We've got a marine equipment supplier who wants a small tethered underwater camera robot to put in their inspection kits. Their customers are fish farms, boatyards and small survey crews, who look at nets, hulls and quay walls. They'll take about 4,000 a year. It's a middle-priced product: not a toy, but not a survey-class machine either. They do their own repairs, so a dead board or a damaged lead has to be replaceable without cutting cables.

It has to work at 100 m, IP68, in fresh and salt water. The pilot needs 4K video at 60 frames a second and at least 4,000 lumens of light. He must be able to move it in every direction, sideways too, and hold it at any angle, nose straight up or down included. It should make 1.3 m/s ahead. Give it an hour on a charge at an average draw of 97 W. It must hang neutral in the water and be adjustable for sea water. The carrying case leaves 430 long, 370 wide and 160 mm high, and one person launches it, so no more than 4.5 kg. Crews will haul it out by the tail, so that has to take 120 N upward. Their tether and their accessories both use 6-pin M12 x 1 plugs, and their gripper bracket goes under the belly on two M3 screws, 38 mm apart.

We mould plastics and machine light metal parts, and everything is put together by hand at benches. Tooling money is limited, so whatever is repeated on the machine should come out of the same tools.

**Design reasoning**

**What 100 m does to the layout**

At 100 m the water presses with 1 MPa, and that decides where the dry space goes. If I seal the outer body, a flat-ish panel 100 mm wide and 2.5 mm thick sees p·b²/(2t²) = 1 × 100²/(2 × 2.5²) = 800 MPa. No plastic carries that. So the body is a flooded fairing, and only a round hull and two lamp cans inside it are dry.

The hull is a 6061 tube, 94 mm outside with a 3 mm wall and 182 mm long. Hoop stress is 47/3 = 16 MPa. Buckling matters more: even as an endless tube it holds 2E/(1-ν²)·(t/D)³ = 5.5 MPa, with D = 91 mm. Each cap has two O-rings of 2.5 mm cord in grooves 2 mm deep, which is a 20% squeeze. The water drives the caps inward with π·47² × 1 MPa = 6.9 kN, and their flanges pass it to the tube's ends. The screws only hold against inside pressure. A relief valve opens at 0.7 bar should a cell gas, and the caps then push outward with about 430 N on four M3 screws each. Anything below 0.7 bar stays in, and could throw a cap at whoever takes out its screws for a repair. So the repair instructions begin with loosening the valve two turns, before any cap screw is touched. That lifts its face seal and empties the hull while the thread still holds it.

The hull doesn't float the robot alone; about 1.1 kg of lift is missing. A dry hull that supplied it would be about 130 mm across even if it weighed no more than this one. At the same strength its tube weighs (130/94)² = 1.9 times as much, or 0.4 kg more, and its caps have to be thicker too, so it would have to grow again. I keep the small tube and fill the fairing with five blocks of subsea foam of 0.24 g/cm³.

**Moving every way**

Six motions need at least six thrusters. Two lie along the body, for surge and yaw. The other four stand nearly upright, canted by 30°, for heave, sway, roll and pitch.

The direction of the cant matters. Take 12 N a thruster. If all four lean inward, sway and roll come together, and cancelling the roll leaves about 5 N of sway. With the front pair leaning inward and the rear pair outward, the same sum gives 20 N. The middle pair takes out the yaw. Heave is 4 × 12 × cos 30° = 42 N at most. The rear pair sits further from the centre of mass and has to be held back to keep the robot level, so the usable heave is less.

The camera is fixed and the whole body aims it, which saves a tilt drive and its seal. For that the body must not right itself strongly. I estimate the centre of buoyancy 2.8 mm above the centre of mass, so the righting moment is 3.9 × 9.81 × 2.8 = 107 N·mm. The canted four give about 4,000 N·mm in pitch, so nose-up is easy to hold. The price is that the robot relies on its controller to stay level.

**One thruster, six times**

A dry motor needs a rotating seal at 1 MPa, six times over, and a magnetic coupling adds length and parts. I flood the motor instead: a bought outrunner with its windings potted in epoxy, on two polymer sleeves that water lubricates. Sand will wear the sleeves, so they are service parts.

The motor gives 560 rpm/V, or 0.017 N·m/A. The rated 0.1 N·m takes 5.9 A, and the 7 A limit gives 0.12 N·m. At 3,300 rpm it needs 5.9 V of back voltage plus 3.8 V across 0.65 ohm, 9.7 V in all. The battery's nominal 10.8 V covers that. At 9 V, near empty, it still makes about 2,900 rpm at that torque. Shaft power is 35 W. An ideal propeller in this annulus turns that into about 19 N, so 12 N asks for roughly half the ideal efficiency. I size the mounts for 15 N.

The propeller is 64.2 mm across and its blades clear the duct by about 1 mm. Duct, motor mount, cone and guard are the same at all six places; only the propeller comes in two hands, three of each, to cancel torque. Ducts are PC-ABS. Mounts, cones, guards and propellers are PA6-GF30, for stiffness in thin struts and blades. All are injection moulded, which 24,000 of each a year (12,000 per propeller hand) easily justifies. The canted thrusters sit on bent 316 brackets. At 15 N and a 42 mm lever, the duct's two pad screws pull at most 39 N each, as the front bracket's flat ends 8 mm from them.

**Window and lamps**

A dome keeps more of the lens's angle under water, but it sticks out and scratches. I take flat toughened glass, 50 x 27 x 4 mm. It lies directly on the front cap round an 18 mm lens bore, so only that circle spans free: 1.24 × (9/4)² × 1 MPa = 6 MPa. The frame outside just holds it down. The lamps' 2.5 mm glass spans a radius of 10.3 mm and sees 21 MPa by the same sum. Toughened glass bears about 120 MPa.

Each lamp is a 2,500 lm LED in its own sealed aluminium can, in the cheeks 93.5 mm to either side of the lens. The water cools it. In air it has to be dimmed to a fifth. A fifth of its 18 W still leaves about 2 W of heat on 38 cm² of can, which at 10 W/m²K gets some 50 K warmer than the air. A lamp left on would burn a hand on deck, so the main board doesn't leave this to the pilot. While the depth sensor reads less than 0.2 m, it holds the lamps at a fifth, and after a minute it puts them out. So far the model has only the dimming. How hot the can gets in that minute has to be measured. The sensor is zeroed at each start, and whether it keeps its zero from a warm deck to cold water has to be tested. The price is that the lamps also dim and go out just under the surface, so a waterline is lit from below, with the nose up.

**Power, boards and leads**

Nine 18650 cells, three in series by three, give 97.2 Wh at 460 g. They hang under a 5052 tray, with the drive board and main board stacked above it. Six motors at the limit draw 42 A, behind a 50 A fuse. Two extruded rails guide the tray in the tube and carry heat to its wall. The compass has its own board beside the lens, 70 mm from the battery.

Ten leads enter through the rear cap: six motors, two lamps, two sockets. Each is potted into a plug-in penetrator with an O-ring, and two comb plates hold five apiece. The crimped contacts pass through the 8 mm port and click into their plug inside, so a lead comes out whole. The ports weaken the cap. Taking its 8.5 mm plate at 6.45 mm under the flange seats, and scaling for the 8.6 mm left between ports at 16.6 mm pitch, I get 1.24 × (40/6.45)² × 16.6/8.6 = 92 MPa in 6061-T6. Its yield of 240 MPa is 2.6 times that.

**Fairing, tail and trim**

Upper shell, lower shell and nose are moulded PC-ABS, 2.5 mm thick. Eight screws from below close the shells, and two more hold the nose. The tail is a hollow stem with a small wing, in PBT-GF30. One M4 bolt clamps wing and stem to the upper shell, so the haul doesn't hang on plastic threads there. It does at the shell joint: of 120 N at the wing, the two rearmost screws take about 56 N each, over 10.5 mm of thread. That is 0.6 MPa of shear, and PC-ABS yields in shear at about 30 MPa.

Four posts in the lower shell each take up to four steel discs of 10 g wet weight. One is fitted on each, and ten more trim the robot for the sea. Moving one from bow to stern corrects its pitch.

**Putting it together**

The thrusters and lamps are built first, with a penetrator on every lead. The upper shell gets the tail, the middle thrusters and its foam; the tail bolt can only be reached from inside, so it goes in before the shells are closed. Tray, battery and boards go on the rear cap, the ten leads are plugged into it, the tube slides over the tray, and the front cap plugs in and closes it. The relief valve doubles as a vacuum test port, so the hull is checked before it is buried. Then hull, lamps and canted thrusters go into the lower shell, followed by the nose and the back. The belly cover with its trim weight is last. For a repair, the middle thrusters' leads have loops that let the back stand aside.

**Check against the brief**

- Size 430 x 370 x 160 mm: met, 383 x 331 x 143 mm over sockets and ducts.
- Mass 4.5 kg: met, 3.9 kg.
- 100 m, IP68: the sums hold, and the bought sockets, glands and depth sensor are rated for 30 bar. The relief valve's rating has still to be asked for. The foam, rated for 200 m, has the least margin. To be tested under pressure. Salt water: the metal outside is 316, anodised or, on the lamps' glands, painted, but how long it and the flooded motors last has to be tested too.
- Every direction, any angle: met in thrust; control to be tested.
- 1.3 m/s: to be tested. With 0.03 m² of front and an assumed drag coefficient of 0.6, drag is about 15 N against 24 N of static thrust. At 1.3 m/s the same power gives only about 17 N, and tether drag comes on top. If the buyer's tether takes more than 2 N, the motors or the fairing must change.
- One hour at 97 W: not shown. 97.2 Wh just covers it, with no reserve for age or cold. It needs cells of more than 3 Ah that still give the motors 14 A each, or the buyer's answer on a shorter dive. To be tested. Full ahead, the middle pair, lamps and camera draw about 156 W, which is 37 minutes at most, as the canted thrusters also have to hold the nose up.
- Neutral and adjustable: estimated 30 g light in fresh water. The foam should lose about 11 g of lift at depth. To be tested in a tank. The discs lie inside the fairing, so a change between fresh and sea water means taking the back off.
- 4K at 60 frames: the bought camera takes it, but whether its modem brings it up the buyer's tether, over one pair, has to be tested. Light: 5,000 lm at the LEDs from 0.2 m down, which leaves a fifth for losses in reflector and glass; to be measured.
- 120 N at the tail: to be tested. The shell's screws hold by the sum above, but the upper shell's skin round the tail bolt isn't worked out, and has to be before its mould is cut.
- M12 x 1 sockets and M3 inserts 38 mm apart: met.
- Leads and boards replaceable without cutting: met, though the fairing has to be opened first, and a motor's, lamp's or socket's lead is changed together with its motor, lamp or socket. A motor takes its mount along, as the penetrator doesn't pass the strut's 3.7 mm bore.
- Shared tools: met for the thrusters, apart from the second propeller hand. The left and right foam blocks also need a mould each.
- Middle price: not costed. The machined hull and the ten penetrators are where I'd look first.

design.py (build123d, millimetres) builds the pieces and their assembly, and ends with product, the parts list, where each made piece names the folder of its shop programs. Its other words: bodies: what moves as one, the first standing still; joins: how the copies of a body hold; joints: a tree, each at 0 in the pose drawn; cables: drawn only; order: each copy with the way it comes from, and how far; show: about six seconds of the product at work; in_place: wound, tied or threaded where it sits; yearly: how many are made in a year; spec: the ratings, loads, sizes and flows of such a product; drives: what moves each axis; balances: it walks, flies, swims or balances. Part 1 of 3:

FILE: design.py
"""Tethered underwater camera robot: a flooded fairing round a dry aluminium hull, moved by six ducted thrusters."""

import functools
import itertools
import math

from build123d import *


# Stations run along y from the nose; heights are measured from the camera's axis.
AXIS_HEIGHT = 60
SIDES = (1, -1)


def sin(degrees):
    return math.sin(math.radians(degrees))


def cos(degrees):
    return math.cos(math.radians(degrees))


def tan(degrees):
    return math.tan(math.radians(degrees))


def both(*points):
    """Each point, and its twin across the centre plane."""
    return [(side * x, *rest) for x, *rest in points for side in SIDES]


# ---- Fairing. A form has oval sections between the ends of its span. Its plan and side lines are
# (station of the largest size, half that size, fullness ahead, fullness astern); a fullness of (2, 2) is an ellipse.
FORMS = {
    "body": dict(span=(-8, 366), plan=(135, 104, (2.1, 2), (3.2, 2.7)), side=(162, AXIS_HEIGHT, (2.2, 1.8), (2, 2)), below=1),
    "cheeks": dict(span=(15, 228), plan=(98, 131.5, (2.4, 1.8), (3, 2)), side=(158, 44, (2.5, 1.6), (2.1, 2)), below=1.2),
    "wing": dict(span=(-55.5, 55.5), plan=(0, 15.5, (2.8, 2.2), (2.8, 2.2)), side=(0, 6.7, (3, 2.4), (3, 2.4)), below=1),
}
WALL, DRAFT, SEAM_GAP = 2.5, 0.75, 0.3
CHEEK_Z, DROOP_SPAN, DROOP = 9, (145, 189), 5  # the cheeks' widest line, and its fall toward the stern
SEAM_STEP_Y = 192
NOSE_SEAM = [(0, 36), (30, 39), (58, 47), (82, 57.5), (100, 62), (122, 65), (140, 67.5)]
NOSE_LAND_Y = 64.8  # the tips of the nose's rim end in flats, on one of which its gate is trimmed clear of the shells
LIP_H, LIP_PLAY, LIP_SPANS = 2, 0.1, {"cheeks": (69, 100), "body": (196, 290)}
PANEL_LINE_Y, PANEL_LINE_W, PANEL_LINE_DEPTH = 198, 0.6, 0.3
RIDGE_W, RIDGE_SINK = 12, 0.7
RIDGE = [(44, 32, -0.4), (70, 36, 0.9), (110, 38, 1.4), (160, 37, 1.4), (220, 33, 1.4), (260, 28.5, 0.8), (292, 24, -0.4)]  # station, x, rise
VENT_PITCH, VENT_Y, VENT_ROWS = (9, 8.3), 269, [(2, 3, 3, 2), (2.5, 3, 3, 2.5), (2, 2.5, 2.5, 2), (0, 2, 2, 0)]
SLOT_COUNT, SLOT_PITCH, SLOT_W = 7, 6.7, 2.8
CHIN_SLOT_Z, CHIN_SLOT_L = -24.7, 8.8
DRAIN_Y, DRAIN_L = 345, 12
WINDOW_W, WINDOW_H, WINDOW_R, WINDOW_Y, WINDOW_LAND = 52, 25, 2.5, 3.3, 1.6
RECESS_FLARE = (2.45, 1.25)  # across and upward, for each mm of depth
LAMP_X, LAMP_Y, LAMP_Z = 93.5, 58.3, 8
BOWL_R, BOWL_FLOOR_Y, BOWL_CORNER, BOWL_HOLE_D = 20.4, 55.5, 4, 29
TAIL_BOSS_Y, TAIL_BOSS_R = (350, 369.5), (15, 11.5)
RIB_STATIONS, RIB_W, RIB_T, RIB_PLAY = (105, 135, 200, 232), 48, 1.2, 0.3

# ---- Screws in plastic
SMALL, SMALL_PILOT, SMALL_CLEAR, SMALL_WELL = 2.2, 1.8, 2.4, 4.8
LARGE, LARGE_PILOT, LARGE_CLEAR, LARGE_WELL = 2.9, 2.4, 3.2, 6.6
M25_CLEAR, M3_CLEAR, M4_CLEAR = 2.9, 3.4, 4.5
SETTING_HOLE, SETTING_SLOT = 3.6, 5  # in bent feet, which are set before their screws are tightened
BOSS_D, WELL_WALL = 6.2, 1.8
SHELL_SCREWS, SHELL_JOINT_Z = both((115.5, 78), (110, 170), (87.5, 273), (44, 347)), -1.5
CHIN_SCREWS, CHIN_FLOOR = both((25, 47)), 2
NOSE_TAB_Z, NOSE_TAB_W, NOSE_TAB_T, NOSE_PEG_D, NOSE_PEG_HOLE = 34, 8, {1: 3, -1: 4.5}, 3, 3.5  # the upper tabs take pegs, the lower ones screws
BELLY_Y, BELLY_D, BELLY_FLOOR_Z, BELLY_SCREWS, BELLY_DIMPLE_Y = 165, 38, -53.8, both((14, 0)), 12
INSERTS, INSERT_D, INSERT_L, INSERT_Z = both((19, 180)), 4, 4, -59.2  # M3, flush with flat pads, for the gripper's bracket

# ---- Trim. With the weights as drawn the robot lies level in fresh water, 30 g light. Each post takes four discs of 10 g in water:
# ten more in all trim it for the sea, and one moved from bow to stern changes its pitch
TRIM_D, TRIM_T = 36, 3.04
BALLAST_D, BALLAST_Z, BALLAST_POSTS, POST_D, POST_HOLE_L = 25, -18, both((56, 59), (23, 318)), 8, 15.5

# ---- Tail
WING_Y, WING_Z, WING_TILT, WING_WALL, WING_SCREW_X = 342, 62, 5, 2, 42
STEM_ROOT_Y, STEM_ROOT_RISE, STEM_ROOT_TILT, STEM_ROOT = 325, 0.6, 20, (12, 17.3)
STEM_WAIST_RISE, STEM_WAIST_SHIFT, STEM_WAIST = 3.5, 1.3, (10.7, 15.3)
STEM_TOP_Y, STEM_TOP_Z, STEM_TOP = 340.2, 55, (9.7, 12.2)
STEM_SWEEP, STEM_WALL = 41, 2.4
STEM_FLATS = [(6.8, 30), (6.55, 46), (5.9, 49.5), (5.8, 55)]  # x and height of the bore's flat sides, which the keys at both ends bear on
KEY_PLAY, KEY_GAP = 0.1, 4.8
ROOT_KEY, HEAD_KEY = [(-9.3, 0), (-4.5, 4.5), (7.4, 4.5), (9.3, 0)], [(-5.4, 0), (-5.3, -5), (2.9, -5), (5.3, 0)]  # seen from the side, on the stem's two seats
TAIL_BOLT_Y, TAIL_BOLT_Z, TAIL_NUT_Z, TAIL_NUT_AF, TAIL_WASHER = 334, 23.5, 58.4, 7, (9, 4.3, 0.8)
SOCKET_D, SOCKET_L, SOCKET_AF, SOCKET_HEX_H, SOCKET_NUT_H = 12, 16, 15, 3, 3  # M12 x 1 circular connector
SOCKET_NOSE, SOCKET_GROOVE = (10.8, 2.5), (8, 8.8)
BACKSHELL, JAW_PLAY = [(12, 12), (7.5, 15), (5.5, 22)], 0.2  # diameter and depth of the polyurethane that is moulded over its terminals and lead
AUX_Y, AUX_TILT, AUX_PAD_D, AUX_PAD_T, AUX_PAD_RISE = 322, 20, 24, 4, 0.7

# ---- Thrusters. Their own z runs from the duct's blunt-cone end, their x along the strut that carries the lead.
CANT = 30
FRONT_AT, MIDDLE_AT, REAR_AT = (134.5, 125, -1), (109.5, 203.5, 45.6), (73.5, 318, -30.5)
MIDDLE_STRUT_ANGLE, STRUT_ANGLE = 57, 120
DUCT_L, DUCT_R, DUCT_END_R, DUCT_CROWN_Z, DUCT_RIM = 43, 37.4, 36.2, 22, 1.1
THROAT_R, THROAT_Z, MOUTH_R, EXIT_R = 33, 30.5, 33.5, 33.3
DUCT_GAP, SCOOP_R = 0.5, 33.2
RIM_SCREW_Z, RIM_SCREW_R, RIM_SEAT_D, RIM_PILOT_DEPTH = 4, 35.4, 4.5, 5.2
TROUGH_WINDOWS = [(94, 201.6, 8, 4.4), (87.5, 210.7, 12.6, 12.6)]  # x, station, width, length; the second lies under the duct
PAD_R, PAD_PITCH, PAD_RIB_L, PAD_RIB_T, PAD_HOLE_DEPTH = 42, 14, 20, 2.4, 8.6
POD_R, POD_END_R, POD_WALL, POD_Z, POD_WEB_Z = 15.5, 15.3, 2, (-12, 11), (-4, -1.5)
STRUT_T, STRUT_BLEND, STRUT_FOOT_W, STRUT_FOOT_R, STRUT_TOP_Z, STRUT_SWEEP_Z = 3, 3, 8, 26.5, 7.5, (-9, 0.8)
LEAD_Z, LEAD_BORE, LEAD_STRUT_W = 6, 3.7, 7
POD_SLOT_W, POD_SLOT_L, POD_LIP_H = 3.2, 6, 1.8
CONE_LINE = [(POD_END_R, POD_Z[0]), (14.2, -20), (10, -27), (5.4, -30.2), (0.4, -32)]
CONE_SCREW_R, CONE_SCREW_Z, CONE_BOSS_D = 10.8, -20, 7.4
GUARD_Z, GUARD_SCREW_R, GUARD_STRUT_H = 35, 29.6, 5
GUARD_LINE = [(POD_END_R, GUARD_Z), (14.4, 46.5), (11.8, 54), (6.6, 62), (0.4, 68)]
PROP_R, HUB_R, HUB_Z, BLADE_Z = 32.1, 15, (12, 32), 20
BLADES, PROP_PITCH, BLADE_POSES = 3, 62, (30, -30, 28, -38, 30, -30)
BLADE = [(11, 12, 0, 2.4), (19, 13.5, 0.8, 2), (26, 15, 2.4, 1.7), (33, 14.5, 5, 1.4)]  # radius, width, sweep, thickness

# ---- Motor: flooded outrunner, 9 teeth, 12 magnets
STATOR_D, STATOR_BORE, STATOR_Z, WINDING_H, TEETH = 20, 8, (10.5, 22.5), 2.2, 9
RING_D, RING_BORE, RING_Z, MAGNETS, AIR_GAP = 26, 24, (10, 27.5), 12, 0.4
TUBE_PILOT_D, TUBE_FLANGE_D, TUBE_FLANGE_T, TUBE_NECK_D, TUBE_TOP_Z, TUBE_SCREW_R = 12, 24, 4, 10, 23, 9
SHAFT_D, SHAFT_L, SLEEVE_D, SLEEVE_L, SLEEVE_FLANGE = 4, 40, 5.5, 6, (9.5, 0.75)
END_PLAY, PRESS, BOND_GAP = 0.1, 0.03, 0.05
SHAFT_PRESS, KNURL_L = 0.01, 5  # the shaft's end in the bell has a straight knurl
BELL_Z, BELL_BOSS_D, BELL_PILOT_D, BELL_SCREW_R, FLUSH_D = (25.5, 30), 9, 8, 8, 3
COLLAR_D, COLLAR_H = 8, 5

# ---- Pressure hull for 100 m of water (1 MPa; the tube buckles at 5.5). Its own z is the robot's y
HULL_R, HULL_BORE_R, HULL_Y = 47, 44, (74, 262)
CAP_FLANGE, CAP_PLATE, CAP_L, CAP_BORE_R, CAP_PLAY = 3, 12, 25, 40, 0.04
PORT_FIELD_R, PORT_PLATE = 30.8, 8.5
MOUTH_RELIEF, MOUTH_L, LEAD_IN, PRY_NOTCH = 0.6, 7, 1.6, (8, 1.5)  # a screwdriver in the notches starts a cap
HULL_CORD, GROOVE_DEPTH, GROOVE_W, GROOVES = 2.5, 2, 3.3, (13.5, 19)
CAP_SCREW_AT, CAP_SCREW_ANGLES, TAP_DEPTH, TAP_RUN_OUT = 6.5, (45, 135, 225, 315), 7, 1
TAP_DRILLS = {2.5: 2.05, 3: 2.5}
SNOUT_R, SNOUT_BORE_R, SNOUT_Y, SNOUT_FLAT, SNOUT_FLAT_L, SNOUT_FLOOR_Y, LENS_BORE = 33, 29.5, 12, 15.5, 16, 31, 18
SEAL_CORD, SEAL_DEPTH, SEAL_GROOVE_W, WINDOW_SEAL_D, LAMP_SEAL_D = 1.5, 1.15, 2.1, 20, 23.5
GLASS, GLASS_R, GASKET_T, GASKET_SQUEEZE = (50, 27, 4), 3, 1, 0.2  # the gasket takes up the glass's tolerance, and keeps it down on the cap
FRAME_Y, FRAME_CORNERS, FRAME_SCREWS, FRAME_SCREW_Y = 5.6, [(32.5, 7.5, 3), (24, 15.2, 5)], both((28.5, 3.5), (28.5, -3.5)), 8.2
FRAME_OPENING, FRAME_BEVEL = (43.5, 19.5, 2), 1.8
CAMERA_SCREWS, CAMERA_PLATE_T, LENS_D = both((14, 0)), 3, 17
PORT_PITCH, PORT_D, PORT_L, PORT_AF, PORT_HEAD = 16.6, 8, 10, 13, (5, 7)  # M8 x 1
PENETRATOR_FLANGE, PENETRATOR_L, PENETRATOR_PLAY, PENETRATOR_CUP = (12, 2), 9, 0.05, (6, 11)  # pushed into a reamed port; the lead is potted in its cup
PENETRATOR_SEAL_D, PENETRATOR_GROOVE, PORT_SEAT, PORT_LEAD_IN = 5.5, (-6.8, -4.8), (12.2, 2.05), 0.6
KEEPER_T, KEEPER_SPAN, KEEPER_L, KEEPER_SLOT, KEEPER_SCREW_R = 1.9, (10.5, 31.5), 61, 8.3, 33.2
LUG_X, LUG_Z, LUG_FOOT_Z, LUG_W, LUG_REACH, LUG_T = 37, -16, -27, 10, 7.5, 2.28

# ---- Inside the hull
BUFFER, BUFFER_X, BUFFER_SQUEEZE = (8, 6.7, 3), 34.5, 0.6  # rubber, between the front cap and the tray's edge
TRAY_T, TRAY_BEND_R, TRAY_W, TRAY_Y, TRAY_ARM_W, TRAY_SCREW = 1.9, 2, 76, (HULL_Y[0] + CAP_PLATE + BUFFER[2] - BUFFER_SQUEEZE, 226), 8, (33, 9)
BOARD_T, BOARD_CORNER, BOARD_Y, BOARD_HOLES = 1.6, 2, 142, both((32.5, -36), (32.5, 14))
DRIVE_BOARD, MAIN_BOARD, COMPASS_BOARD = (82, -41, 49), (72, -41, 27), (9, -10, 10)  # width, front edge, rear edge
COMPASS_X, COMPASS_SOCKET_Y = -23, -4  # beside the lens, 70 from the battery and the boards' currents
CLINCH_D, CLINCH_NUT, STANDOFF_L, SPACER_D, SPACER_L = 4.2, (6.3, 1.5, 0.9), 6, 5.5, 12  # M3 self-clinching nuts and standoffs
HEAT_PAD, HEAT_PAD_Y, PAD_CORNER = (72, 13, 4.6), 169.5, 3
CELL_D, CELL_L, PACK_Y, PACK_WRAP, PACK_PAD = 18.4, 65, 101, 0.3, (50, 120, 3)
RAIL_Y, RAIL_L, RAIL_T, RAIL_PLAY, RAIL_CORNER = 131, 62, 1.8, 0.2, 0.5  # the rails guide the tray in the tube, and give it the boards' heat
LEDGE_X, RAIL_PAD, RAIL_PAD_SQUEEZE = (29.5, 27.5), (8.5, 42, 1.5), 0.3  # one ledge lies under the tray, and one under the main board
STRAP_T, STRAP_W, STRAP_SCREW_X, STRAP_STATIONS = 0.91, 14, 33, (RAIL_Y, 208)

# ---- Lamps. Their own z runs aft from the can's front face.
CAN_D, CAN_L, CAN_THREAD, CAN_PORT_X = 31, 22, (28, 0.75), 6.5
BEZEL_Z, BEZEL_BORE, BEZEL_NOTCH = (-2, 2.5), 23.5, (4.6, 1.2)
LAMP_GLASS, REFLECTOR_D, REFLECTOR_L, REFLECTOR_RIM = (27, 2.5), 23.45, 4.5, 1.4
LED_D, LED_H, LED_BOARD_D, WIRE_SLOT, WIRE_ROOM = 7.5, 2.8, 21, (3.6, 2), 2  # for two cores of 1.5, and their joints
BAND_Y, BAND_W, BAND_R, BAND_SCREW_X, BAND_EARS_Z = 69, 7.6, 14.9, 21, (-18, -3)
SADDLE_R, SADDLE_T, SADDLE_PITCH, CUSHION = 14.5, 1.8, 5.6, (26, 2.5)  # the band presses the can into its saddles through a rubber ring

# ---- Brackets and buoyancy
BRACKET_T = 2.28
FRONT_LEG, FRONT_FINGERS, FRONT_FEET, FRONT_RIB_L = 8, (12, 23), both((17.5, -16)), 32
REAR_LEG, REAR_NECK, REAR_FEET, FOOT_RIM = 12, (-4, 11), [(-7.5, -8.5), (14.5, -8.5), (3.5, -26)], 4.5
FOAM_GAP, FOAM_Z, FOAM_WASHER = 0.7, 4.2, (12, 1)
FOAM_SEAT_Z, FOAM_REST_Z, GUSSET_L = 22, 31, 14
FOAM_SCREWS = {1: both((70, 178)) + [(0, 313)], -1: both((70, 178))}  # in the back, and in the belly
FOAM_PLANS = {
    1: [(35, 66), (66, 66), (75, 76), (75, 108), (81, 114), (81, 150), (92, 164), (102, 164), (102, 197), (75, 197), (75, 250), (84, 252), (84, 266),
        (34, 266), (25.5, 244), (0.3, 244), (0.3, 96), (25.5, 96)],
    -1: [(34, 77), (65, 77), (65, 152), (80, 152), (92, 164), (102, 164), (102, 254), (78, 254), (64, 244),
         (25.5, 244), (25.5, 230), (3, 230), (3, 202), (25.5, 202), (25.5, 133), (3, 133), (3, 107), (25.5, 107), (25.5, 96)],
}
TAIL_FOAM_PLAN = [(18, 297), (18, 267.5), (80, 267.5), (76, 279), (60, 292), (48, 297), (48, 338), (36, 342), (36, 351)]  # it leaves the vents free
LEAD_ARCH, LEAD_ARCH_Y = [(36, 28), (50, 11), (90, 10)], 298  # under the tail's float, where the leads turn into the rear cap

# ---- Leads
LEAD_D, SIGNAL_D, CAMERA_LEAD_D, BATTERY_WIRE_D, RIBBON_T, LEAD_BEND = 3.5, 2, 3, 3.6, 1, 3.15  # the bend's radius in diameters
LANE_X, LANE_PITCH, SLACK_Y = 52, 4.4, 156  # between the floats, where the middle thrusters' leads have a loop
MOTOR_SOCKET_PITCH, SOCKET_AXIS_H, LOOP_Y = 13.2, 3.2, 160
MAIN_SOCKETS = {"lamp": 23.5, "tether": 11.5, "sensor": -1, "accessory": -12.5}  # x, along the main board's rear edge
BATTERY_SOCKET_X, BATTERY_PITCH, BATTERY_PLUG_L, LINK_SOCKET_X, CAMERA_SOCKET_X, COMPASS_SOCKET_X = -9, 7.2, 8, 15, -6, -20


# ======== Shapes that several pieces use

def outline(corners):
    """A flat face through its corners: (x, y), or (x, y, radius) where the corner is rounded."""
    if sum(a[0] * b[1] - a[1] * b[0] for a, b in zip(corners, corners[1:] + corners[:1])) < 0:
        corners = corners[::-1]
    points, spans = [Vector(*c[:2]) for c in corners], []
    for k, (corner, point) in enumerate(zip(corners, points)):
        back, on = (points[k - 1] - point).normalized(), (points[(k + 1) % len(points)] - point).normalized()
        radius, half = corner[2] if len(corner) > 2 else 0, back.get_angle(on) / 2
        spans.append([point + back * radius / tan(half), point + (back + on).normalized() * (radius / sin(half) - radius), point + on * radius / tan(half)] if radius else [point])
    edges = []
    for span, following in zip(spans, spans[1:] + spans[:1]):
        if len(span) == 3:
            edges.append(Edge.make_three_point_arc(*span))
        if (span[-1] - following[0]).length > 1e-6:
            edges.append(Edge.make_line(span[-1], following[0]))
    return Face(Wire(edges))


def turned(profile):
    """The body of revolution about z of (radius, z) corners."""
    return Solid.revolve(Plane.XZ * outline(profile), 360, Axis.Z)


def peg(at, d, start, end, draft=DRAFT):
    """An upright round of diameter d at height start, which widens by the draft toward end."""
    plane, length = Plane((*at, start), z_dir=(0, 0, end - start)), abs(end - start)
    return Solid.make_cone(d / 2, d / 2 + length * tan(draft), length, plane) if draft else Solid.make_cylinder(d / 2, length, plane)


def drill_point(d):
    return d / 2 / tan(59)


def blind_hole(d, depth):
    """A drilled hole under the origin; it ends in the drill's point."""
    return turned([(0, 1), (d / 2, 1), (d / 2, -depth), (0, -depth - drill_point(d))])


def block(x, y, z):
    """A box between the limits given along each axis."""
    spans = [sorted(span) for span in (x, y, z)]
    return Solid.make_box(*(b - a for a, b in spans), Plane([a for a, b in spans]))


def oval(plane, half_w, half_l):
    return Wire([Edge.make_spline([plane.from_local_coords((half_w * sin(a), -half_l * cos(a))) for a in range(0, 360, 15)], periodic=True, parameters=list(range(25)))])


def around(*angles):
    return [Rot(0, 0, a) for a in angles]


def radial(r, z, angle=0):
    """A place at radius r and height z, whose own z points outward."""
    return Rot(0, 0, angle) * Pos(r, 0, z) * Rot(0, 90, 0)


UPSIDE_DOWN = Rot(180, 0, 0)
AFT, AHEAD = Rot(-90, 0, 0), Rot(90, 0, 0)  # turn a piece's z toward the tail or the nose


# ======== The fairing's surfaces

def half_size(form, line, y, inset=0.0, factor=1.0):
    """Half the width ("plan") or height ("side") of a form at station y, inset from its surface."""
    (start, end), (at, size, ahead, astern) = FORMS[form]["span"], FORMS[form][line]

    def swell(s):
        t, (p, q) = ((at - s) / (at - start), ahead) if s < at else ((s - at) / (end - at), astern)
        return factor * size * max(1 - t ** p, 0) ** (1 / q)
    return min(swell(y + inset * sin(a)) - inset * cos(a) for a in range(-90, 91, 3))


def widest_z(form, y):
    return CHEEK_Z - DROOP * (max(y - DROOP_SPAN[0], 0) / (DROOP_SPAN[1] - DROOP_SPAN[0])) ** 2 if form == "cheeks" else 0


def section(form, y, inset):
    """Half width, and the heights above and below the widest line."""
    return half_size(form, "plan", y, inset), half_size(form, "side", y, inset), half_size(form, "side", y, inset, FORMS[form]["below"])


def skin_z(x, y, way, inset=0.0):
    """The height of the fairing's back (way 1) or belly (way -1) over a point of the plan."""
    heights = []
    for form in ("body", "cheeks"):
        half_w, above, below = section(form, y, inset)
        if abs(x) < half_w:
            heights.append(way * widest_z(form, y) + (above if way > 0 else below) * math.sqrt(1 - (x / half_w) ** 2))
    return way * max(heights)


@functools.cache
def lofted(form, inset=0.0, count=28):
    start, end = FORMS[form]["span"]
    tip = (end - start) / 500 + 1.3 * inset
    wires = []
    for k in range(count + 1):
        y = start + tip + (end - start - 2 * tip) * (0.9 * (1 - cos(180 * k / count)) / 2 + 0.1 * k / count)
        half_w, above, below = section(form, y, inset)
        points = [Vector(half_w * sin(a), y, widest_z(form, y) - (below if cos(a) > 0 else above) * cos(a)) for a in range(0, 360, 15)]
        wires.append(Wire([Edge.make_spline(points, periodic=True, parameters=list(range(25)))]))
    return Solid.make_loft(wires)


@functools.cache
def skin(inset=0.0):
    """Body, cheeks and the socket's boss as one solid."""
    (y0, y1), (r0, r1) = TAIL_BOSS_Y, TAIL_BOSS_R
    with BuildPart() as fairing:
        add([lofted("body", inset), lofted("cheeks", inset)])
        add(AFT * Rot(0, 0, 90) * turned([(0, y0), (r0 - inset, y0), (r1 - inset, y1 - inset, 0 if inset else 1), (0, y1 - inset)]))
    return fairing.part


def below_seam(rise, lips=True):
    """All that lies under the seam of the two shells, raised by rise."""
    y0, y1 = DROOP_SPAN
    with BuildPart() as region:
        with BuildSketch(Plane.YZ.shift_origin((0, 0, rise))):
            with BuildLine():
                Polyline((y1, CHEEK_Z - DROOP), (SEAM_STEP_Y, 0), (420, 0), (420, -120), (-40, -120), (-40, CHEEK_Z), (y0, CHEEK_Z))
                TangentArc((y0, CHEEK_Z), (y1, CHEEK_Z - DROOP), tangent=(1, 0))
            make_face()
        extrude(amount=200, both=True)
        for form, (start, end) in LIP_SPANS.items() if lips else ():
            stations = [start - rise + (end - start) * k / 8 for k in range(9)]
            edge = [(half_size(form, "plan", y, WALL / 2 - math.copysign(LIP_PLAY, rise)), y) for y in stations]
            with BuildSketch(Plane.XY.offset(widest_z(form, start) - 1)):
                with BuildLine():
                    right, left = Spline(*edge), Spline(*[(-x, y) for x, y in edge])
                    Line(right @ 0, left @ 0)
                    Line(right @ 1, left @ 1)
                make_face()
            extrude(amount=1 + LIP_H + rise, dir=(0, 0, 1))
    return region.part


def ahead_of_seam(shift):
    """All that lies ahead of the nose's seam, moved aft by shift."""
    line = [(x, y + shift) for x, y in sorted(set(both(*NOSE_SEAM)))]
    with BuildPart() as region:
        with BuildSketch():
            with BuildLine():
                Spline(*line)
                Polyline(line[-1], (line[-1][0], -60), (line[0][0], -60), line[0])
            make_face()
        extrude(amount=120, both=True)
    return region.part


def ridges(way):
    """The two low ribs along the back (way 1) or the belly (way -1)."""
    line, solids = Edge.make_spline([(x, y, rise) for y, x, rise in RIDGE]), []
    for side in SIDES:
        wires = []
        for x, y, rise in (line @ (k / 14) for k in range(15)):
            inner, crest, outer = (Vector(side * (x + across), y, skin_z(x + across, y, way) + way * up) for across, up in ((-RIDGE_W / 2, -RIDGE_SINK), (0, rise), (RIDGE_W / 2, -RIDGE_SINK)))
            wires.append(Wire([Edge.make_spline([inner, crest, outer]), Edge.make_line(outer, inner)]))
        solids.append(Solid.make_loft(wires))
    return solids


# ======== Places

def thruster_plane(pair, side):
    """A thruster's own frame. The front pair leans inward and the rear pair outward, so that sway and roll can be told apart."""
    at, axis, strut = {
        "front": (FRONT_AT, (-sin(CANT), 0, cos(CANT)), (-cos(CANT), 0, -sin(CANT))),
        "middle": (MIDDLE_AT, (0, 1, 0), (-cos(MIDDLE_STRUT_ANGLE), 0, -sin(MIDDLE_STRUT_ANGLE))),
        "rear": (REAR_AT, (sin(CANT), 0, cos(CANT)), (cos(STRUT_ANGLE) * cos(CANT), -sin(STRUT_ANGLE), -cos(STRUT_ANGLE) * sin(CANT))),
    }[pair]
    at, axis, strut = ((side * x, y, z) for x, y, z in (at, axis, strut))
    return Plane(at, x_dir=strut, z_dir=axis)


def leg_plane(angle, t, radius):
    """The outer face of the leg that a bend of this angle raises from a foot that ends at y = 0."""
    return Plane((0, (radius + t) * sin(angle), (radius + t) * (1 - cos(angle))), x_dir=(1, 0, 0), z_dir=(0, -sin(angle), cos(angle)))


def bracket_angle(pair):
    return thruster_plane(pair, 1).x_dir.get_angle(Vector(0, 0, 1))


def bracket_place(pair, side):
    """Where a bracket stands when its leg lies on the duct's pad."""
    thruster = thruster_plane(pair, side)
    toward = Vector(-thruster.x_dir.X, -thruster.x_dir.Y, 0).normalized()
    level = Plane((0, 0, 0), x_dir=toward.cross(Vector(0, 0, 1)), z_dir=(0, 0, 1))
    pad = leg_plane(bracket_angle(pair), BRACKET_T, BRACKET_T).from_local_coords((0, FRONT_LEG if pair == "front" else REAR_LEG))
    return Pos(thruster.from_local_coords((PAD_R, 0, DUCT_CROWN_Z)) - level.from_local_coords(pad)) * level.location


PAIRS = ("front", "middle", "rear")
THRUSTERS = [(pair, side) for pair in PAIRS for side in SIDES]
STRUTS, GUARD_STRUTS = (STRUT_ANGLE, -STRUT_ANGLE), (STRUT_ANGLE / 2, 180, -STRUT_ANGLE / 2)
PAD_SCREWS = [Pos(0, side * PAD_PITCH / 2) * radial(PAD_R, DUCT_CROWN_Z) for side in SIDES]
BRACKET_FEET = [bracket_place(pair, side) * Pos(side * x, y) for pair, feet in (("front", FRONT_FEET), ("rear", REAR_FEET)) for side in SIDES for x, y in feet]
LUG_PLACES = [Pos(side * LUG_X, y + way * 2 * LUG_T, LUG_FOOT_Z) * Rot(0, 0, 90 + way * 90) for y, way in zip(HULL_Y, (-1, 1)) for side in SIDES]
LUG_FEET = [place * Pos(0, -LUG_REACH) for place in LUG_PLACES]
LAMP_PLACES = [Pos(side * LAMP_X, LAMP_Y, LAMP_Z) * AFT * Rot(0, 0, 90 + side * 90) for side in SIDES]
BAND_PLACES = [Pos(side * LAMP_X, BAND_Y, LAMP_Z) * Rot(0, 0, 90 - side * 90) for side in SIDES]
BAND_FEET = [place * Pos(way * BAND_SCREW_X, 0, z) for place in BAND_PLACES for way, z in zip((-1, 1), BAND_EARS_Z)]
STEM_SEAT = Plane(Pos(0, STEM_ROOT_Y, skin_z(0, STEM_ROOT_Y, 1) + STEM_ROOT_RISE) * Rot(-STEM_ROOT_TILT, 0, 0))
STEM_HEAD = Plane((0, STEM_TOP_Y, STEM_TOP_Z))
AUX_SEAT = Pos(0, AUX_Y, skin_z(0, AUX_Y, -1)) * Rot(180 + AUX_TILT, 0, 0) * Pos(0, 0, AUX_PAD_RISE - AUX_PAD_T)
TETHER_SEAT = Pos(0, TAIL_BOSS_Y[1] - WALL) * AFT


# ======== Shells

def duct_seats(pair):
    """The room that a pair of canted ducts takes out of the shells."""
    r, low, high, mouth = DUCT_R + DUCT_GAP, -DUCT_GAP, DUCT_L + DUCT_GAP, MOUTH_R + DUCT_GAP
    ends = ([(mouth, -20), (mouth, low)], [(0, high)]) if pair == "front" else ([], [(mouth, high), (mouth, high + 20), (0, high + 20)])
    profile = [(0, -20 if pair == "front" else low), *ends[0], (r, low), (r, high), *ends[1]]
    return [thruster_plane(pair, side) * Rot(0, 0, 180 if pair == "front" else STRUT_ANGLE * side) * turned(profile) for side in SIDES]


def scoops(pair, grow=0.0):
    """The passages that carry a canted duct's bore on through the back or the belly."""
    inside = 1 if grow else 2
    start, end = (DUCT_L - inside, DUCT_L + 60) if pair == "front" else (inside, -50)
    return [thruster_plane(pair, side) * Rot(0, 0, 180 if pair == "front" else STRUT_ANGLE * side) * peg((0, 0), 2 * (SCOOP_R + grow), start, end, 0) for side in SIDES]


def troughs(grow=0.0):
    """The hollows in which the middle ducts lie, with a pocket for each duct's pad."""
    solids = []
    for side in SIDES:
        half_w, half_l, rise = PAD_PITCH / 2 + BOSS_D / 2 + 0.8 + grow, PAD_RIB_L / 2 + 1 + grow, 14
        with BuildPart() as trough:
            add(Rot(0, 0, 180) * turned([(0, -DUCT_GAP - grow - 2), (DUCT_R + DUCT_GAP + grow, -DUCT_GAP - grow), (DUCT_R + DUCT_GAP + grow, DUCT_L + DUCT_GAP + grow), (0, DUCT_L + DUCT_GAP + grow + 2)]))
            with BuildSketch(Plane.YZ.offset(PAD_R + grow).shift_origin((PAD_R + grow, 0, DUCT_CROWN_Z))):
                Rectangle(2 * half_w, 2 * half_l)
            with BuildSketch(Plane.YZ.offset(PAD_R + grow - rise).shift_origin((PAD_R + grow - rise, side * rise * 0.35, DUCT_CROWN_Z))):
                Rectangle(2 * half_w + rise * 0.75, 2 * half_l + 1)
            loft()
        solids.append(thruster_plane("middle", side) * trough.part)
    return solids


def trough_windows():
    """A notch for each middle thruster's lead strut, and a window that passes its lead with the penetrator on."""
    return [Solid.make_loft([Wire.make_rect(w + more, l + more, Plane((x, y, z))) for z, more in ((2, 0), (34, 0.7))]) for x, y, w, l in both(*TROUGH_WINDOWS)]


def trough_screws():
    """The outer ends of the holes for the middle ducts' screws."""
    return [thruster_plane("middle", side).location * place * UPSIDE_DOWN for side in SIDES for place in PAD_SCREWS]


def hull_ribs():
    """Cross ribs on which the belly meets the hull when it is pressed in. The back meets the floats."""
    with BuildPart() as ribs:
        with BuildSketch(Plane.XY.offset(-38)):
            with Locations(*[(0, y) for y in RIB_STATIONS]):
                Rectangle(RIB_W, RIB_T)
        extrude(amount=-25, taper=-0.6)
        add(AFT * peg((0, 0), 2 * (HULL_R + RIB_PLAY), *HULL_Y, 0), mode=Mode.SUBTRACT)
    return ribs.solids()


def web(start, end):
    """A rib that stands on the belly; its top edge runs level between two points."""
    with BuildPart() as rib:
        with BuildSketch(Plane((start + end) / 2, x_dir=end - start, z_dir=(0, 0, 1))):
            Rectangle((end - start).length, RIB_T)
        extrude(amount=-35, taper=-0.6)
    return rib.part


def bracket_webs():
    """The ribs that tie each bracket's bosses to each other and to the wall. The bracket's foot lies on them."""
    webs = []
    for side in SIDES:
        front, rear = ([(bracket_place(pair, side) * Pos(side * x, y)).position for x, y in feet] for pair, feet in (("front", FRONT_FEET), ("rear", REAR_FEET)))
        webs += [web(*front), *(web(foot, foot + Vector(side * FRONT_RIB_L, 0)) for foot in front), *(web(*ends) for ends in itertools.combinations(rear, 2))]
    return webs


def ballast_posts():
    """Posts with crossed ribs, on which the discs lie."""
    arms = [Vector(GUSSET_L / 2, 0), Vector(0, GUSSET_L / 2)]
    return [peg(at, POST_D, BALLAST_Z, -AXIS_HEIGHT) for at in BALLAST_POSTS] + [web(Vector(*at, BALLAST_Z) - arm, Vector(*at, BALLAST_Z) + arm) for at in BALLAST_POSTS for arm in arms]


def bosses(tops, way):
    """Screw bosses from the wall on that side to the points given."""
    return [peg((x, y), BOSS_D, z, way * (AXIS_HEIGHT + 1)) for x, y, z in tops]


def float_gussets(way):
    """Crossed ribs round the bosses, on which the floats are drawn down."""
    with BuildPart() as ribs:
        with BuildSketch(Plane.XY.offset(way * FOAM_REST_Z)):
            with Locations(*FOAM_SCREWS[way]):
                Rectangle(GUSSET_L, RIB_T)
                Rectangle(RIB_T, GUSSET_L)
        extrude(amount=18, dir=(0, 0, way), taper=-0.6)
    return ribs.solids()


def pilots(tops, way):
    """Their holes, cored down to the wall."""
    ends = [way * min(way * skin_z(x + 1.2 * cos(a), y + 1.2 * sin(a), way, WALL) for a in range(0, 360, 45)) for x, y, z in tops]
    return [peg((x, y), LARGE_PILOT, z, end - way * 0.3, -0.5) for (x, y, z), end in zip(tops, ends)]


def wells(grow=0.0):
    """The wells in the belly in which the heads of the shell's screws sit."""
    seats = [(at, SHELL_JOINT_Z, WALL, -30) for at in SHELL_SCREWS] + [(at, -NOSE_TAB_Z, CHIN_FLOOR, 5 - AXIS_HEIGHT) for at in CHIN_SCREWS]
    return [peg(at, LARGE_WELL + 2 * grow * WELL_WALL / WALL, top - floor * (1 - grow / WALL), end) for at, top, floor, end in seats]


def belly_pocket(grow=0.0):
    return peg((0, BELLY_Y), BELLY_D + SEAM_GAP + 2 * grow, BELLY_FLOOR_Z + grow, -AXIS_HEIGHT - 2, 1)


def between_flats(play=0.0):
    """The room between the flat sides of the tail stem's bore."""
    half = [(x - play, z) for x, z in STEM_FLATS]
    return Solid.extrude(Plane.XZ.offset(-STEM_ROOT_Y + 30) * outline(half + [(-x, z) for x, z in reversed(half)]), (0, 70, 0))


def stem_keys(seat, corners):
    """Two keys on either side of the tail's bolt, which keep one end of the stem from turning."""
    way = math.copysign(1, corners[1][1])
    side_view = corners + [(corners[-1][0], -way * 0.5), (corners[0][0], -way * 0.5)]
    half_w = STEM_FLATS[0 if way > 0 else -1][0] - KEY_PLAY
    with BuildPart() as keys:
        extrude(seat.location * Plane.YZ.location * outline(side_view), half_w, both=True)
        add(Solid.make_loft([Wire.make_rect(KEY_GAP + more, 60, Plane((0, TAIL_BOLT_Y, z))) for z, more in ((seat.origin.Z - way * 10, 0), (seat.origin.Z + way * 10, 0.5))]), mode=Mode.SUBTRACT)
        if way > 0:
            add(between_flats(KEY_PLAY), mode=Mode.INTERSECT)
    return keys.solids()


def socket_jaws(way):
    """Two flats in the tail's boss, which keep the tether socket's hexagon from turning."""
    back = TAIL_BOSS_Y[1] - WALL
    return [block((side * (SOCKET_AF / 2 + JAW_PLAY), side * TAIL_BOSS_R[0]), (back - SOCKET_HEX_H, back + 1), (way * SEAM_GAP / 2, way * TAIL_BOSS_R[0])) for side in SIDES]


def tether_hole():
    return TETHER_SEAT * Rot(0, 0, 90) * peg((0, 0), SOCKET_D + 0.2, -1, WALL + 1, 0)


def vents():
    return [(VENT_PITCH[0] * (k - 1.5), VENT_Y + VENT_PITCH[1] * row, d) for row, sizes in enumerate(VENT_ROWS) for k, d in enumerate(sizes) if d]


@functools.cache
def make_upper_shell(drilled=True):
    tops = [(x, y, SHELL_JOINT_Z) for x, y in SHELL_SCREWS] + [(x, y, FOAM_SEAT_Z) for x, y in FOAM_SCREWS[1]]
    with BuildPart() as fittings:
        add(bosses(tops, 1) + float_gussets(1) + socket_jaws(1) + scoops("front", WALL))
        add([peg(at, NOSE_PEG_D, NOSE_TAB_Z - NOSE_TAB_T[1], AXIS_HEIGHT, 0.5) for at in CHIN_SCREWS])
        add(peg((0, TAIL_BOLT_Y), TAIL_WASHER[0], TAIL_BOLT_Z, AXIS_HEIGHT, 2))
        add(skin(WALL / 2), mode=Mode.INTERSECT)
    with BuildPart() as room:
        add(skin(WALL))
        add(troughs(WALL), mode=Mode.SUBTRACT)
    with BuildPart() as panel_lines:
        add([block((side * 92, side * 110), (PANEL_LINE_Y, PANEL_LINE_Y + PANEL_LINE_W), (-1, 21)) for side in SIDES])
        add(lofted("body", PANEL_LINE_DEPTH), mode=Mode.SUBTRACT)
    with BuildPart() as shell:
        add(skin())
        add(ridges(1))
        add(Solid.make_loft([oval(STEM_SEAT, *STEM_ROOT), oval(STEM_SEAT.offset(-2.6), STEM_ROOT[0] + 1.8, STEM_ROOT[1] + 1.8)]))
        add(stem_keys(STEM_SEAT, ROOT_KEY))
        add([room.part, below_seam(SEAM_GAP / 2), ahead_of_seam(SEAM_GAP / 2)], mode=Mode.SUBTRACT)
        add(fittings.part)
        add(duct_seats("front") + duct_seats("rear") + troughs() + [tether_hole()], mode=Mode.SUBTRACT)
        add(scoops("front") + trough_windows() + [place * peg((0, 0), LARGE_CLEAR, 1, -WALL - 0.5, 0) for place in trough_screws() if drilled], mode=Mode.SUBTRACT)
        add(pilots(tops, 1) + panel_lines.solids(), mode=Mode.SUBTRACT)
        add([peg((x, y), d, 35, AXIS_HEIGHT, 0) for x, y, d in vents()] + [peg((0, TAIL_BOLT_Y), M4_CLEAR, TAIL_BOLT_Z, AXIS_HEIGHT, 0)], mode=Mode.SUBTRACT)
    return shell.part


def aux_pad(start, end, d):
    """An upright round between two planes along the accessory socket's seat."""
    return peg(tuple(AUX_SEAT.position)[:2], d, -20, -AXIS_HEIGHT, -1) & AUX_SEAT * block((-30, 30), (-30, 30), (start, end))


def aux_jaws():
    """Two flats on the pad's inner face, which keep the accessory socket's hexagon from turning"""
    half = SOCKET_AF / 2 + JAW_PLAY
    return (aux_pad(-SOCKET_HEX_H, 0, AUX_PAD_D) - block((-half, half), (AUX_Y - 30, AUX_Y + 30), (0, -AXIS_HEIGHT))).solids()


@functools.cache
def make_lower_shell():
    tops = [tuple(foot.position) for foot in BRACKET_FEET + LUG_FEET + BAND_FEET] + [(x, y, -FOAM_SEAT_Z) for x, y in FOAM_SCREWS[-1]]
    belly_screws = [(x, BELLY_Y + y) for x, y in BELLY_SCREWS]
    with BuildPart() as saddles:
        with BuildSketch(Plane.XY.offset(LAMP_Z - 9)):
            with Locations(*both((LAMP_X, BAND_Y))), GridLocations(0, SADDLE_PITCH, 1, 2):
                Rectangle(23, SADDLE_T)
        extrude(amount=-30, taper=-0.6)
        add([place * peg((0, 0), 2 * SADDLE_R, 0, CAN_L, 0) for place in LAMP_PLACES], mode=Mode.SUBTRACT)
    with BuildPart() as fittings:
        add(bosses(tops, -1) + bracket_webs() + ballast_posts() + float_gussets(-1) + hull_ribs() + socket_jaws(-1) + saddles.solids() + scoops("rear", WALL) + wells(WALL) + [belly_pocket(WALL)])
        add([peg(at, 5, BELLY_FLOOR_Z + 7.2, BELLY_FLOOR_Z + 1) for at in belly_screws] + [peg(at, POST_D, INSERT_Z + 7.5, -AXIS_HEIGHT - 1) for at in INSERTS])
        add(skin(WALL / 2), mode=Mode.INTERSECT)
    with BuildPart() as shell:
        add(skin())
        add(ridges(-1))
        add(below_seam(-SEAM_GAP / 2), mode=Mode.INTERSECT)
        add([skin(WALL), ahead_of_seam(SEAM_GAP / 2)], mode=Mode.SUBTRACT)
        add([fittings.part, aux_pad(0, AUX_PAD_T, AUX_PAD_D), *aux_jaws(), *(peg(at, POST_D - 1, INSERT_Z, INSERT_Z + 1.5, 20) for at in INSERTS)])
        add(duct_seats("front") + duct_seats("rear") + wells() + [belly_pocket(), tether_hole()], mode=Mode.SUBTRACT)
        add(scoops("rear") + pilots(tops, -1), mode=Mode.SUBTRACT)
        add([peg(at, LARGE_CLEAR, SHELL_JOINT_Z, SHELL_JOINT_Z - WALL, 0) for at in SHELL_SCREWS] + [peg(at, SMALL_CLEAR, -NOSE_TAB_Z, -NOSE_TAB_Z - CHIN_FLOOR, 0) for at in CHIN_SCREWS]
            + [peg(at, SMALL_PILOT, BELLY_FLOOR_Z, -HULL_R + 1, 0) for at in belly_screws] + [peg(at, INSERT_D, INSERT_Z + INSERT_L + 1.5, -AXIS_HEIGHT - 1, 0) for at in INSERTS], mode=Mode.SUBTRACT)
        add([peg(at, d, BALLAST_Z, BALLAST_Z - depth, draft) for at in BALLAST_POSTS for d, depth, draft in ((INSERT_D, INSERT_L + 1.5, 0), (M3_CLEAR, POST_HOLE_L, -0.5))], mode=Mode.SUBTRACT)
        with BuildSketch(Plane.XY.offset(-12)):
            with Locations((0, DRAIN_Y)), GridLocations(SLOT_PITCH, 0, SLOT_COUNT, 1):
                SlotOverall(DRAIN_L, SLOT_W, rotation=90)
            with Locations(tuple((AUX_SEAT * Pos(0, 0, AUX_PAD_T / 2)).position)[:2]):
                SlotOverall(SOCKET_D + 1, SOCKET_D + 0.2, rotation=90)
        extrude(amount=-40, mode=Mode.SUBTRACT)
    return shell.part

def bowls(grow=0.0):
    """The hollows in the cheeks at whose floor the lamps look out."""
    floor, reach = BOWL_FLOOR_Y - LAMP_Y + grow, 40
    profile = [(0, floor), (BOWL_HOLE_D / 2 + grow, floor), (BOWL_R + grow, floor - 1.2, BOWL_CORNER + grow), (BOWL_R + grow + reach * tan(1.2), floor - reach), (0, floor - reach)]
    return [place * Rot(0, 0, 180) * turned(profile) for place in LAMP_PLACES]


def nose_tab(x, y, way):
    """A tab that reaches aft from the nose, under the back (way 1) or over the belly (way -1); its seat is flat."""
    seat, root = y - NOSE_TAB_W / 2, 10
    stations = ((y + NOSE_TAB_W / 2, 0, 0), (seat, NOSE_TAB_W * tan(DRAFT), 0), (root, (y + NOSE_TAB_W / 2 - root) * tan(DRAFT), (seat - root) * tan(DRAFT)))
    corners = lambda more, rise: ((1, NOSE_TAB_Z + rise), (-1, NOSE_TAB_Z + rise), (-1, NOSE_TAB_Z - NOSE_TAB_T[way] - more), (1, NOSE_TAB_Z - NOSE_TAB_T[way] - more))
    return Solid.make_loft([Wire.make_polygon([(x + side * (NOSE_TAB_W / 2 + more), at, way * z) for side, z in corners(more, rise)]) for at, more, rise in stations], True)


@functools.cache
def make_nose():
    with BuildPart() as fittings:
        add(bowls(WALL) + [nose_tab(x, y, way) for x, y in CHIN_SCREWS for way in SIDES])
        add(skin(WALL / 2), mode=Mode.INTERSECT)
    with BuildPart() as nose:
        add(skin())
        add(ahead_of_seam(-SEAM_GAP / 2), mode=Mode.INTERSECT)
        add(block((-150, 150), (NOSE_LAND_Y, 90), (-70, 70)), mode=Mode.SUBTRACT)
        add(skin(WALL) & block((-150, 150), (WINDOW_Y + WINDOW_LAND, 90), (-70, 70)), mode=Mode.SUBTRACT)
        add(fittings.part)
        add(bowls() + [place * peg((0, 0), BOWL_HOLE_D, -5, 1, 0) for place in LAMP_PLACES], mode=Mode.SUBTRACT)
        for depth in (0, 12):
            with BuildSketch(Plane.XZ.offset(depth - WINDOW_Y)):
                RectangleRounded(WINDOW_W + 2 * depth * RECESS_FLARE[0], WINDOW_H + 2 * depth * RECESS_FLARE[1], WINDOW_R + depth / 4)
        loft(mode=Mode.SUBTRACT)
        with BuildSketch(Plane.XZ.offset(-WINDOW_Y)):
            RectangleRounded(WINDOW_W, WINDOW_H, WINDOW_R)
        extrude(amount=-WINDOW_LAND - 1, mode=Mode.SUBTRACT)
        with BuildSketch(Plane.XZ):
            with Locations((0, CHIN_SLOT_Z)), GridLocations(SLOT_PITCH, 0, SLOT_COUNT, 1):
                SlotOverall(CHIN_SLOT_L, SLOT_W, rotation=90)
        extrude(amount=-24, mode=Mode.SUBTRACT)
        add([peg(at, d, way * NOSE_TAB_Z, way * (NOSE_TAB_Z - NOSE_TAB_T[way] - 1), 0) for at in CHIN_SCREWS for way, d in ((1, NOSE_PEG_HOLE), (-1, SMALL_PILOT))], mode=Mode.SUBTRACT)
    return nose.part


BELLY_SEAT_Z = BELLY_FLOOR_Z - WALL


def make_belly_cover():
    inner_z = BELLY_FLOOR_Z - TRIM_T
    with BuildPart() as cover:
        add(peg((0, 0), BELLY_D, inner_z, -AXIS_HEIGHT - 1, 0))
        add(Pos(0, -BELLY_Y) * lofted("body"), mode=Mode.INTERSECT)
        add([peg(at, SMALL_WELL + 3, BELLY_FLOOR_Z, inner_z) for at in BELLY_SCREWS])
        add([peg(at, SMALL_WELL, BELLY_SEAT_Z, -AXIS_HEIGHT - 1) for at in BELLY_SCREWS] + [peg((0, BELLY_DIMPLE_Y), SMALL_WELL, inner_z - 1.6, -AXIS_HEIGHT - 1)], mode=Mode.SUBTRACT)
        with Locations(*BELLY_SCREWS):
            Hole(SMALL_CLEAR / 2, 2 * AXIS_HEIGHT)
    return cover.part


def trim_sketch():
    with BuildSketch() as disc:
        Circle(TRIM_D / 2)
        with Locations(*[(x + math.copysign(5, x), y) for x, y in BELLY_SCREWS]):
            SlotCenterToCenter(10, SMALL_WELL + 3.5, mode=Mode.SUBTRACT)
    return disc.sketch


def make_trim_weight():
    with BuildPart() as weight:
        extrude(trim_sketch(), TRIM_T)
    return weight.part


def ballast_sketch():
    with BuildSketch() as disc:
        Circle(BALLAST_D / 2)
        Circle(M3_CLEAR / 2, mode=Mode.SUBTRACT)
    return disc.sketch


def make_ballast_weight():
    with BuildPart() as weight:
        extrude(ballast_sketch(), TRIM_T)
    return weight.part


def float_plan(side, way):
    """The outline of a float beside the hull, above (way 1) or below (way -1) the cable way; side 0 is the tail's."""
    return [(side * x, y) for x, y in FOAM_PLANS[way]] if side else TAIL_FOAM_PLAN + [(-x, y) for x, y in reversed(TAIL_FOAM_PLAN)]


def float_room(side, grow=0.0):
    """What a float arches over: the hull and the heads of its screws, or the leads behind it."""
    if not side:
        half = [(x + grow, z + grow) for x, z in LEAD_ARCH + [(LEAD_ARCH[-1][0], -10)]]
        arch = Solid.extrude(Plane.XZ * outline(half + [(-x, z) for x, z in reversed(half)]), (0, LEAD_ARCH_Y + 5, 0))
        return arch & Pos(0, LEAD_ARCH_Y + grow) * Rot(1, 0, 0) * block((-100, 100), (-50, 0), (-20, 50))
    near, clear = HULL_R + FOAM_GAP, HULL_R + FOAM_GAP + 1.7
    front, rear = HULL_Y[0] + 2 * CAP_SCREW_AT, HULL_Y[1] - 2 * CAP_SCREW_AT
    return AFT * Rot(0, 0, 90 + 90 * side) * turned([(0, 40), (clear, 40), (clear, front - 2), (near, front), (near, rear), (clear, rear + 2), (clear, 280), (0, 280)])


def foam(side, way):
    """A block that fills the shell over its plan, clear of the hull, the front ducts and the troughs."""
    at = FOAM_SCREWS[way][(1, -1, 0).index(side)]
    with BuildPart() as filling:
        with BuildSketch(Plane.XY.offset(way * FOAM_Z)):
            add(outline(float_plan(side, way)))
        extrude(amount=AXIS_HEIGHT, dir=(0, 0, way), taper=1)
        add(lofted("body", WALL + FOAM_GAP), mode=Mode.INTERSECT)
        add(float_room(side), mode=Mode.SUBTRACT)
        if not side:
            add(peg((0, TAIL_BOLT_Y), 11, 0, AXIS_HEIGHT, 1), mode=Mode.SUBTRACT)
        elif way > 0:
            add(thruster_plane("front", side) * Rot(0, 0, 180) * peg((0, 0), 2 * (DUCT_R + FOAM_GAP), 0, 3 * DUCT_L, 0), mode=Mode.SUBTRACT)
            add(troughs(WALL + FOAM_GAP), mode=Mode.SUBTRACT)
        add([peg(at, FOAM_WASHER[0] + 1, way * FOAM_SEAT_Z, 0, 1), peg(at, BOSS_D + 0.4, way * FOAM_SEAT_Z, way * FOAM_REST_Z, 1), peg(at, GUSSET_L + 1, way * FOAM_REST_Z, way * AXIS_HEIGHT, 1)], mode=Mode.SUBTRACT)
    return filling.part


def make_upper_float_left():
    return foam(1, 1)


def make_upper_float_right():
    return foam(-1, 1)


def make_tail_float():
    return foam(0, 1)


def make_lower_float_left():
    return foam(1, -1)


def make_lower_float_right():
    return foam(-1, -1)


# ======== Tail

def stem(inset=0.0):
    waist = Plane(STEM_SEAT.location * Pos(0, STEM_WAIST_SHIFT, STEM_WAIST_RISE))
    middle = Plane(Pos((waist.origin + STEM_HEAD.origin) / 2) * Rot(-STEM_ROOT_TILT / 2, 0, 0))
    sizes = (STEM_ROOT, STEM_WAIST, [(a + b) / 2 - 0.1 for a, b in zip(STEM_WAIST, STEM_TOP)], STEM_TOP)
    return Solid.make_loft([oval(plane, w - inset, l - 1.2 * inset) for plane, (w, l) in zip((STEM_SEAT, waist, middle, STEM_HEAD), sizes)])


def make_tail_stem():
    with BuildPart() as tube:
        add(stem())
        add(stem(STEM_WALL) & between_flats(), mode=Mode.SUBTRACT)
    return tube.part


WING_SEAM = Plane(Pos(0, WING_Y, WING_Z) * Rot(WING_TILT, 0, 0))
WING_SCREWS, WING_JOINT_Z, WING_SEAT_Z = both((WING_SCREW_X, WING_Y)), WING_Z - 1.9, WING_Z - 3.2


def wing(inset=0.0):
    return WING_SEAM * Rot(0, 0, 90) * lofted("wing", inset, 16)


def wing_half(way):
    """The hollow upper (way 1) or lower (way -1) half of the wing."""
    return (wing() & WING_SEAM * block((-70, 70), (-30, 30), (way * 0.1, way * 20))) - wing(WING_WALL)


def make_wing_top():
    with BuildPart() as fittings:
        add([peg(at, SMALL_WELL, WING_JOINT_Z, WING_Z + 9) for at in WING_SCREWS])
        add(wing(WING_WALL / 2), mode=Mode.INTERSECT)
    with BuildPart() as top:
        add([wing_half(1), fittings.part])
        add([peg(at, SMALL_PILOT, WING_JOINT_Z, WING_JOINT_Z + 5.7, 0) for at in WING_SCREWS], mode=Mode.SUBTRACT)
    return top.part


def wing_wells(grow=0.0):
    return [peg(at, SMALL_WELL + 2 * grow, WING_SEAT_Z + grow, STEM_TOP_Z) for at in WING_SCREWS]


def nut_pocket(grow=0.0):
    return Solid.extrude(Pos(0, TAIL_BOLT_Y, TAIL_NUT_Z - grow) * outline([(((TAIL_NUT_AF + 0.2) / 2 + grow) / cos(30) * cos(a), ((TAIL_NUT_AF + 0.2) / 2 + grow) / cos(30) * sin(a)) for a in range(0, 360, 60)]), (0, 0, 6))


def make_wing_base():
    with BuildPart() as fittings:
        add(wing_wells(WING_JOINT_Z - WING_SEAT_Z) + [peg((0, TAIL_BOLT_Y), TAIL_NUT_AF + 4, TAIL_NUT_Z + 2.3, STEM_TOP_Z)])
        add(wing(WING_WALL / 2), mode=Mode.INTERSECT)
    with BuildPart() as pad:
        add(Solid.make_loft([oval(STEM_HEAD, *STEM_TOP), oval(STEM_HEAD.offset(4.6), STEM_TOP[0] + 4.5, STEM_TOP[1] + 0.3)]))
        add(wing(WING_WALL / 2), mode=Mode.SUBTRACT)
    with BuildPart() as base:
        add([wing_half(-1), pad.part, fittings.part, *stem_keys(STEM_HEAD, HEAD_KEY)])
        add(wing_wells() + [nut_pocket()], mode=Mode.SUBTRACT)
        add([peg(at, SMALL_CLEAR, WING_SEAT_Z, WING_Z, 0) for at in WING_SCREWS] + [peg((0, TAIL_BOLT_Y), M4_CLEAR, STEM_TOP_Z - 3, WING_Z, 0)], mode=Mode.SUBTRACT)
    return base.part


# ======== Thruster

def rim_seat(side):
    """The recess for a rim screw's head. Its floor is square to the screw; its wall runs across the duct, as its slide does."""
    with BuildSketch() as floor:
        with Locations((0, side * 0.25)):
            SlotCenterToCenter(0.5, RIM_SEAT_D, rotation=90)
    return Solid.extrude(radial(RIM_SCREW_R, RIM_SCREW_Z, side * STRUT_ANGLE) * floor.face(), (0, side * 40, 0))


def make_duct(drilled=True):
    crown = (DUCT_R, DUCT_CROWN_Z)
    with BuildPart() as duct:
        with BuildSketch(Plane.XZ) as wall:
            with BuildLine():
                TangentArc(crown, (DUCT_END_R, 0), tangent=(-tan(DRAFT), -1))
                TangentArc(crown, (DUCT_END_R, DUCT_L), tangent=(-tan(DRAFT), 1))
                Polyline((DUCT_END_R, 0), (MOUTH_R, 0), (THROAT_R, THROAT_Z), (EXIT_R, DUCT_L), (DUCT_END_R, DUCT_L))
            make_face()
            fillet(wall.vertices().group_by(Axis.Y)[0] + wall.vertices().group_by(Axis.Y)[-1], DUCT_RIM)
        revolve(axis=Axis.Z)
        with BuildSketch(Plane.XY.offset(THROAT_Z)):  # lugs for the guard
            with Locations(*around(*GUARD_STRUTS)):
                add(outline([(THROAT_R + 1, 4.5), (GUARD_SCREW_R - 3, 2.3, 2.4), (GUARD_SCREW_R - 3, -2.3, 2.4), (THROAT_R + 1, -4.5)]))
        extrude(amount=GUARD_Z - THROAT_Z, taper=DRAFT)
        add([place * peg((GUARD_SCREW_R, 0), SMALL_PILOT, THROAT_Z, GUARD_Z, 0) for place in around(*GUARD_STRUTS)], mode=Mode.SUBTRACT)
        with BuildSketch(Plane((PAD_R, 0, DUCT_CROWN_Z), x_dir=(0, 1, 0), z_dir=(1, 0, 0))):  # mounting pad
            Rectangle(PAD_PITCH, PAD_RIB_T)
            Rectangle(PAD_RIB_T, PAD_RIB_L)
            with Locations(*both((PAD_PITCH / 2, 0))):
                Circle(BOSS_D / 2)
        extrude(amount=DUCT_END_R - 1 - PAD_R)
        add([place * peg((0, 0), LARGE_PILOT, 0, -PAD_HOLE_DEPTH, 0) for place in PAD_SCREWS], mode=Mode.SUBTRACT)
        with BuildSketch(Plane((DUCT_R + 1, 0, 0), x_dir=(0, 1, 0), z_dir=(1, 0, 0))):  # notch for the lead strut
            SlotCenterToCenter(2 * LEAD_Z, LEAD_STRUT_W + 0.2, rotation=90)
        extrude(amount=THROAT_R - DUCT_R - 2, mode=Mode.SUBTRACT)
        add([rim_seat(side) for side in SIDES], mode=Mode.SUBTRACT)
        if drilled:
            with Locations(*[radial(RIM_SCREW_R, RIM_SCREW_Z, a) for a in STRUTS]):
                Hole(SMALL_CLEAR / 2, 4)
    return duct.part


POD_BORE_R = POD_R - POD_WALL
POD_LIP_R = POD_END_R - 0.9
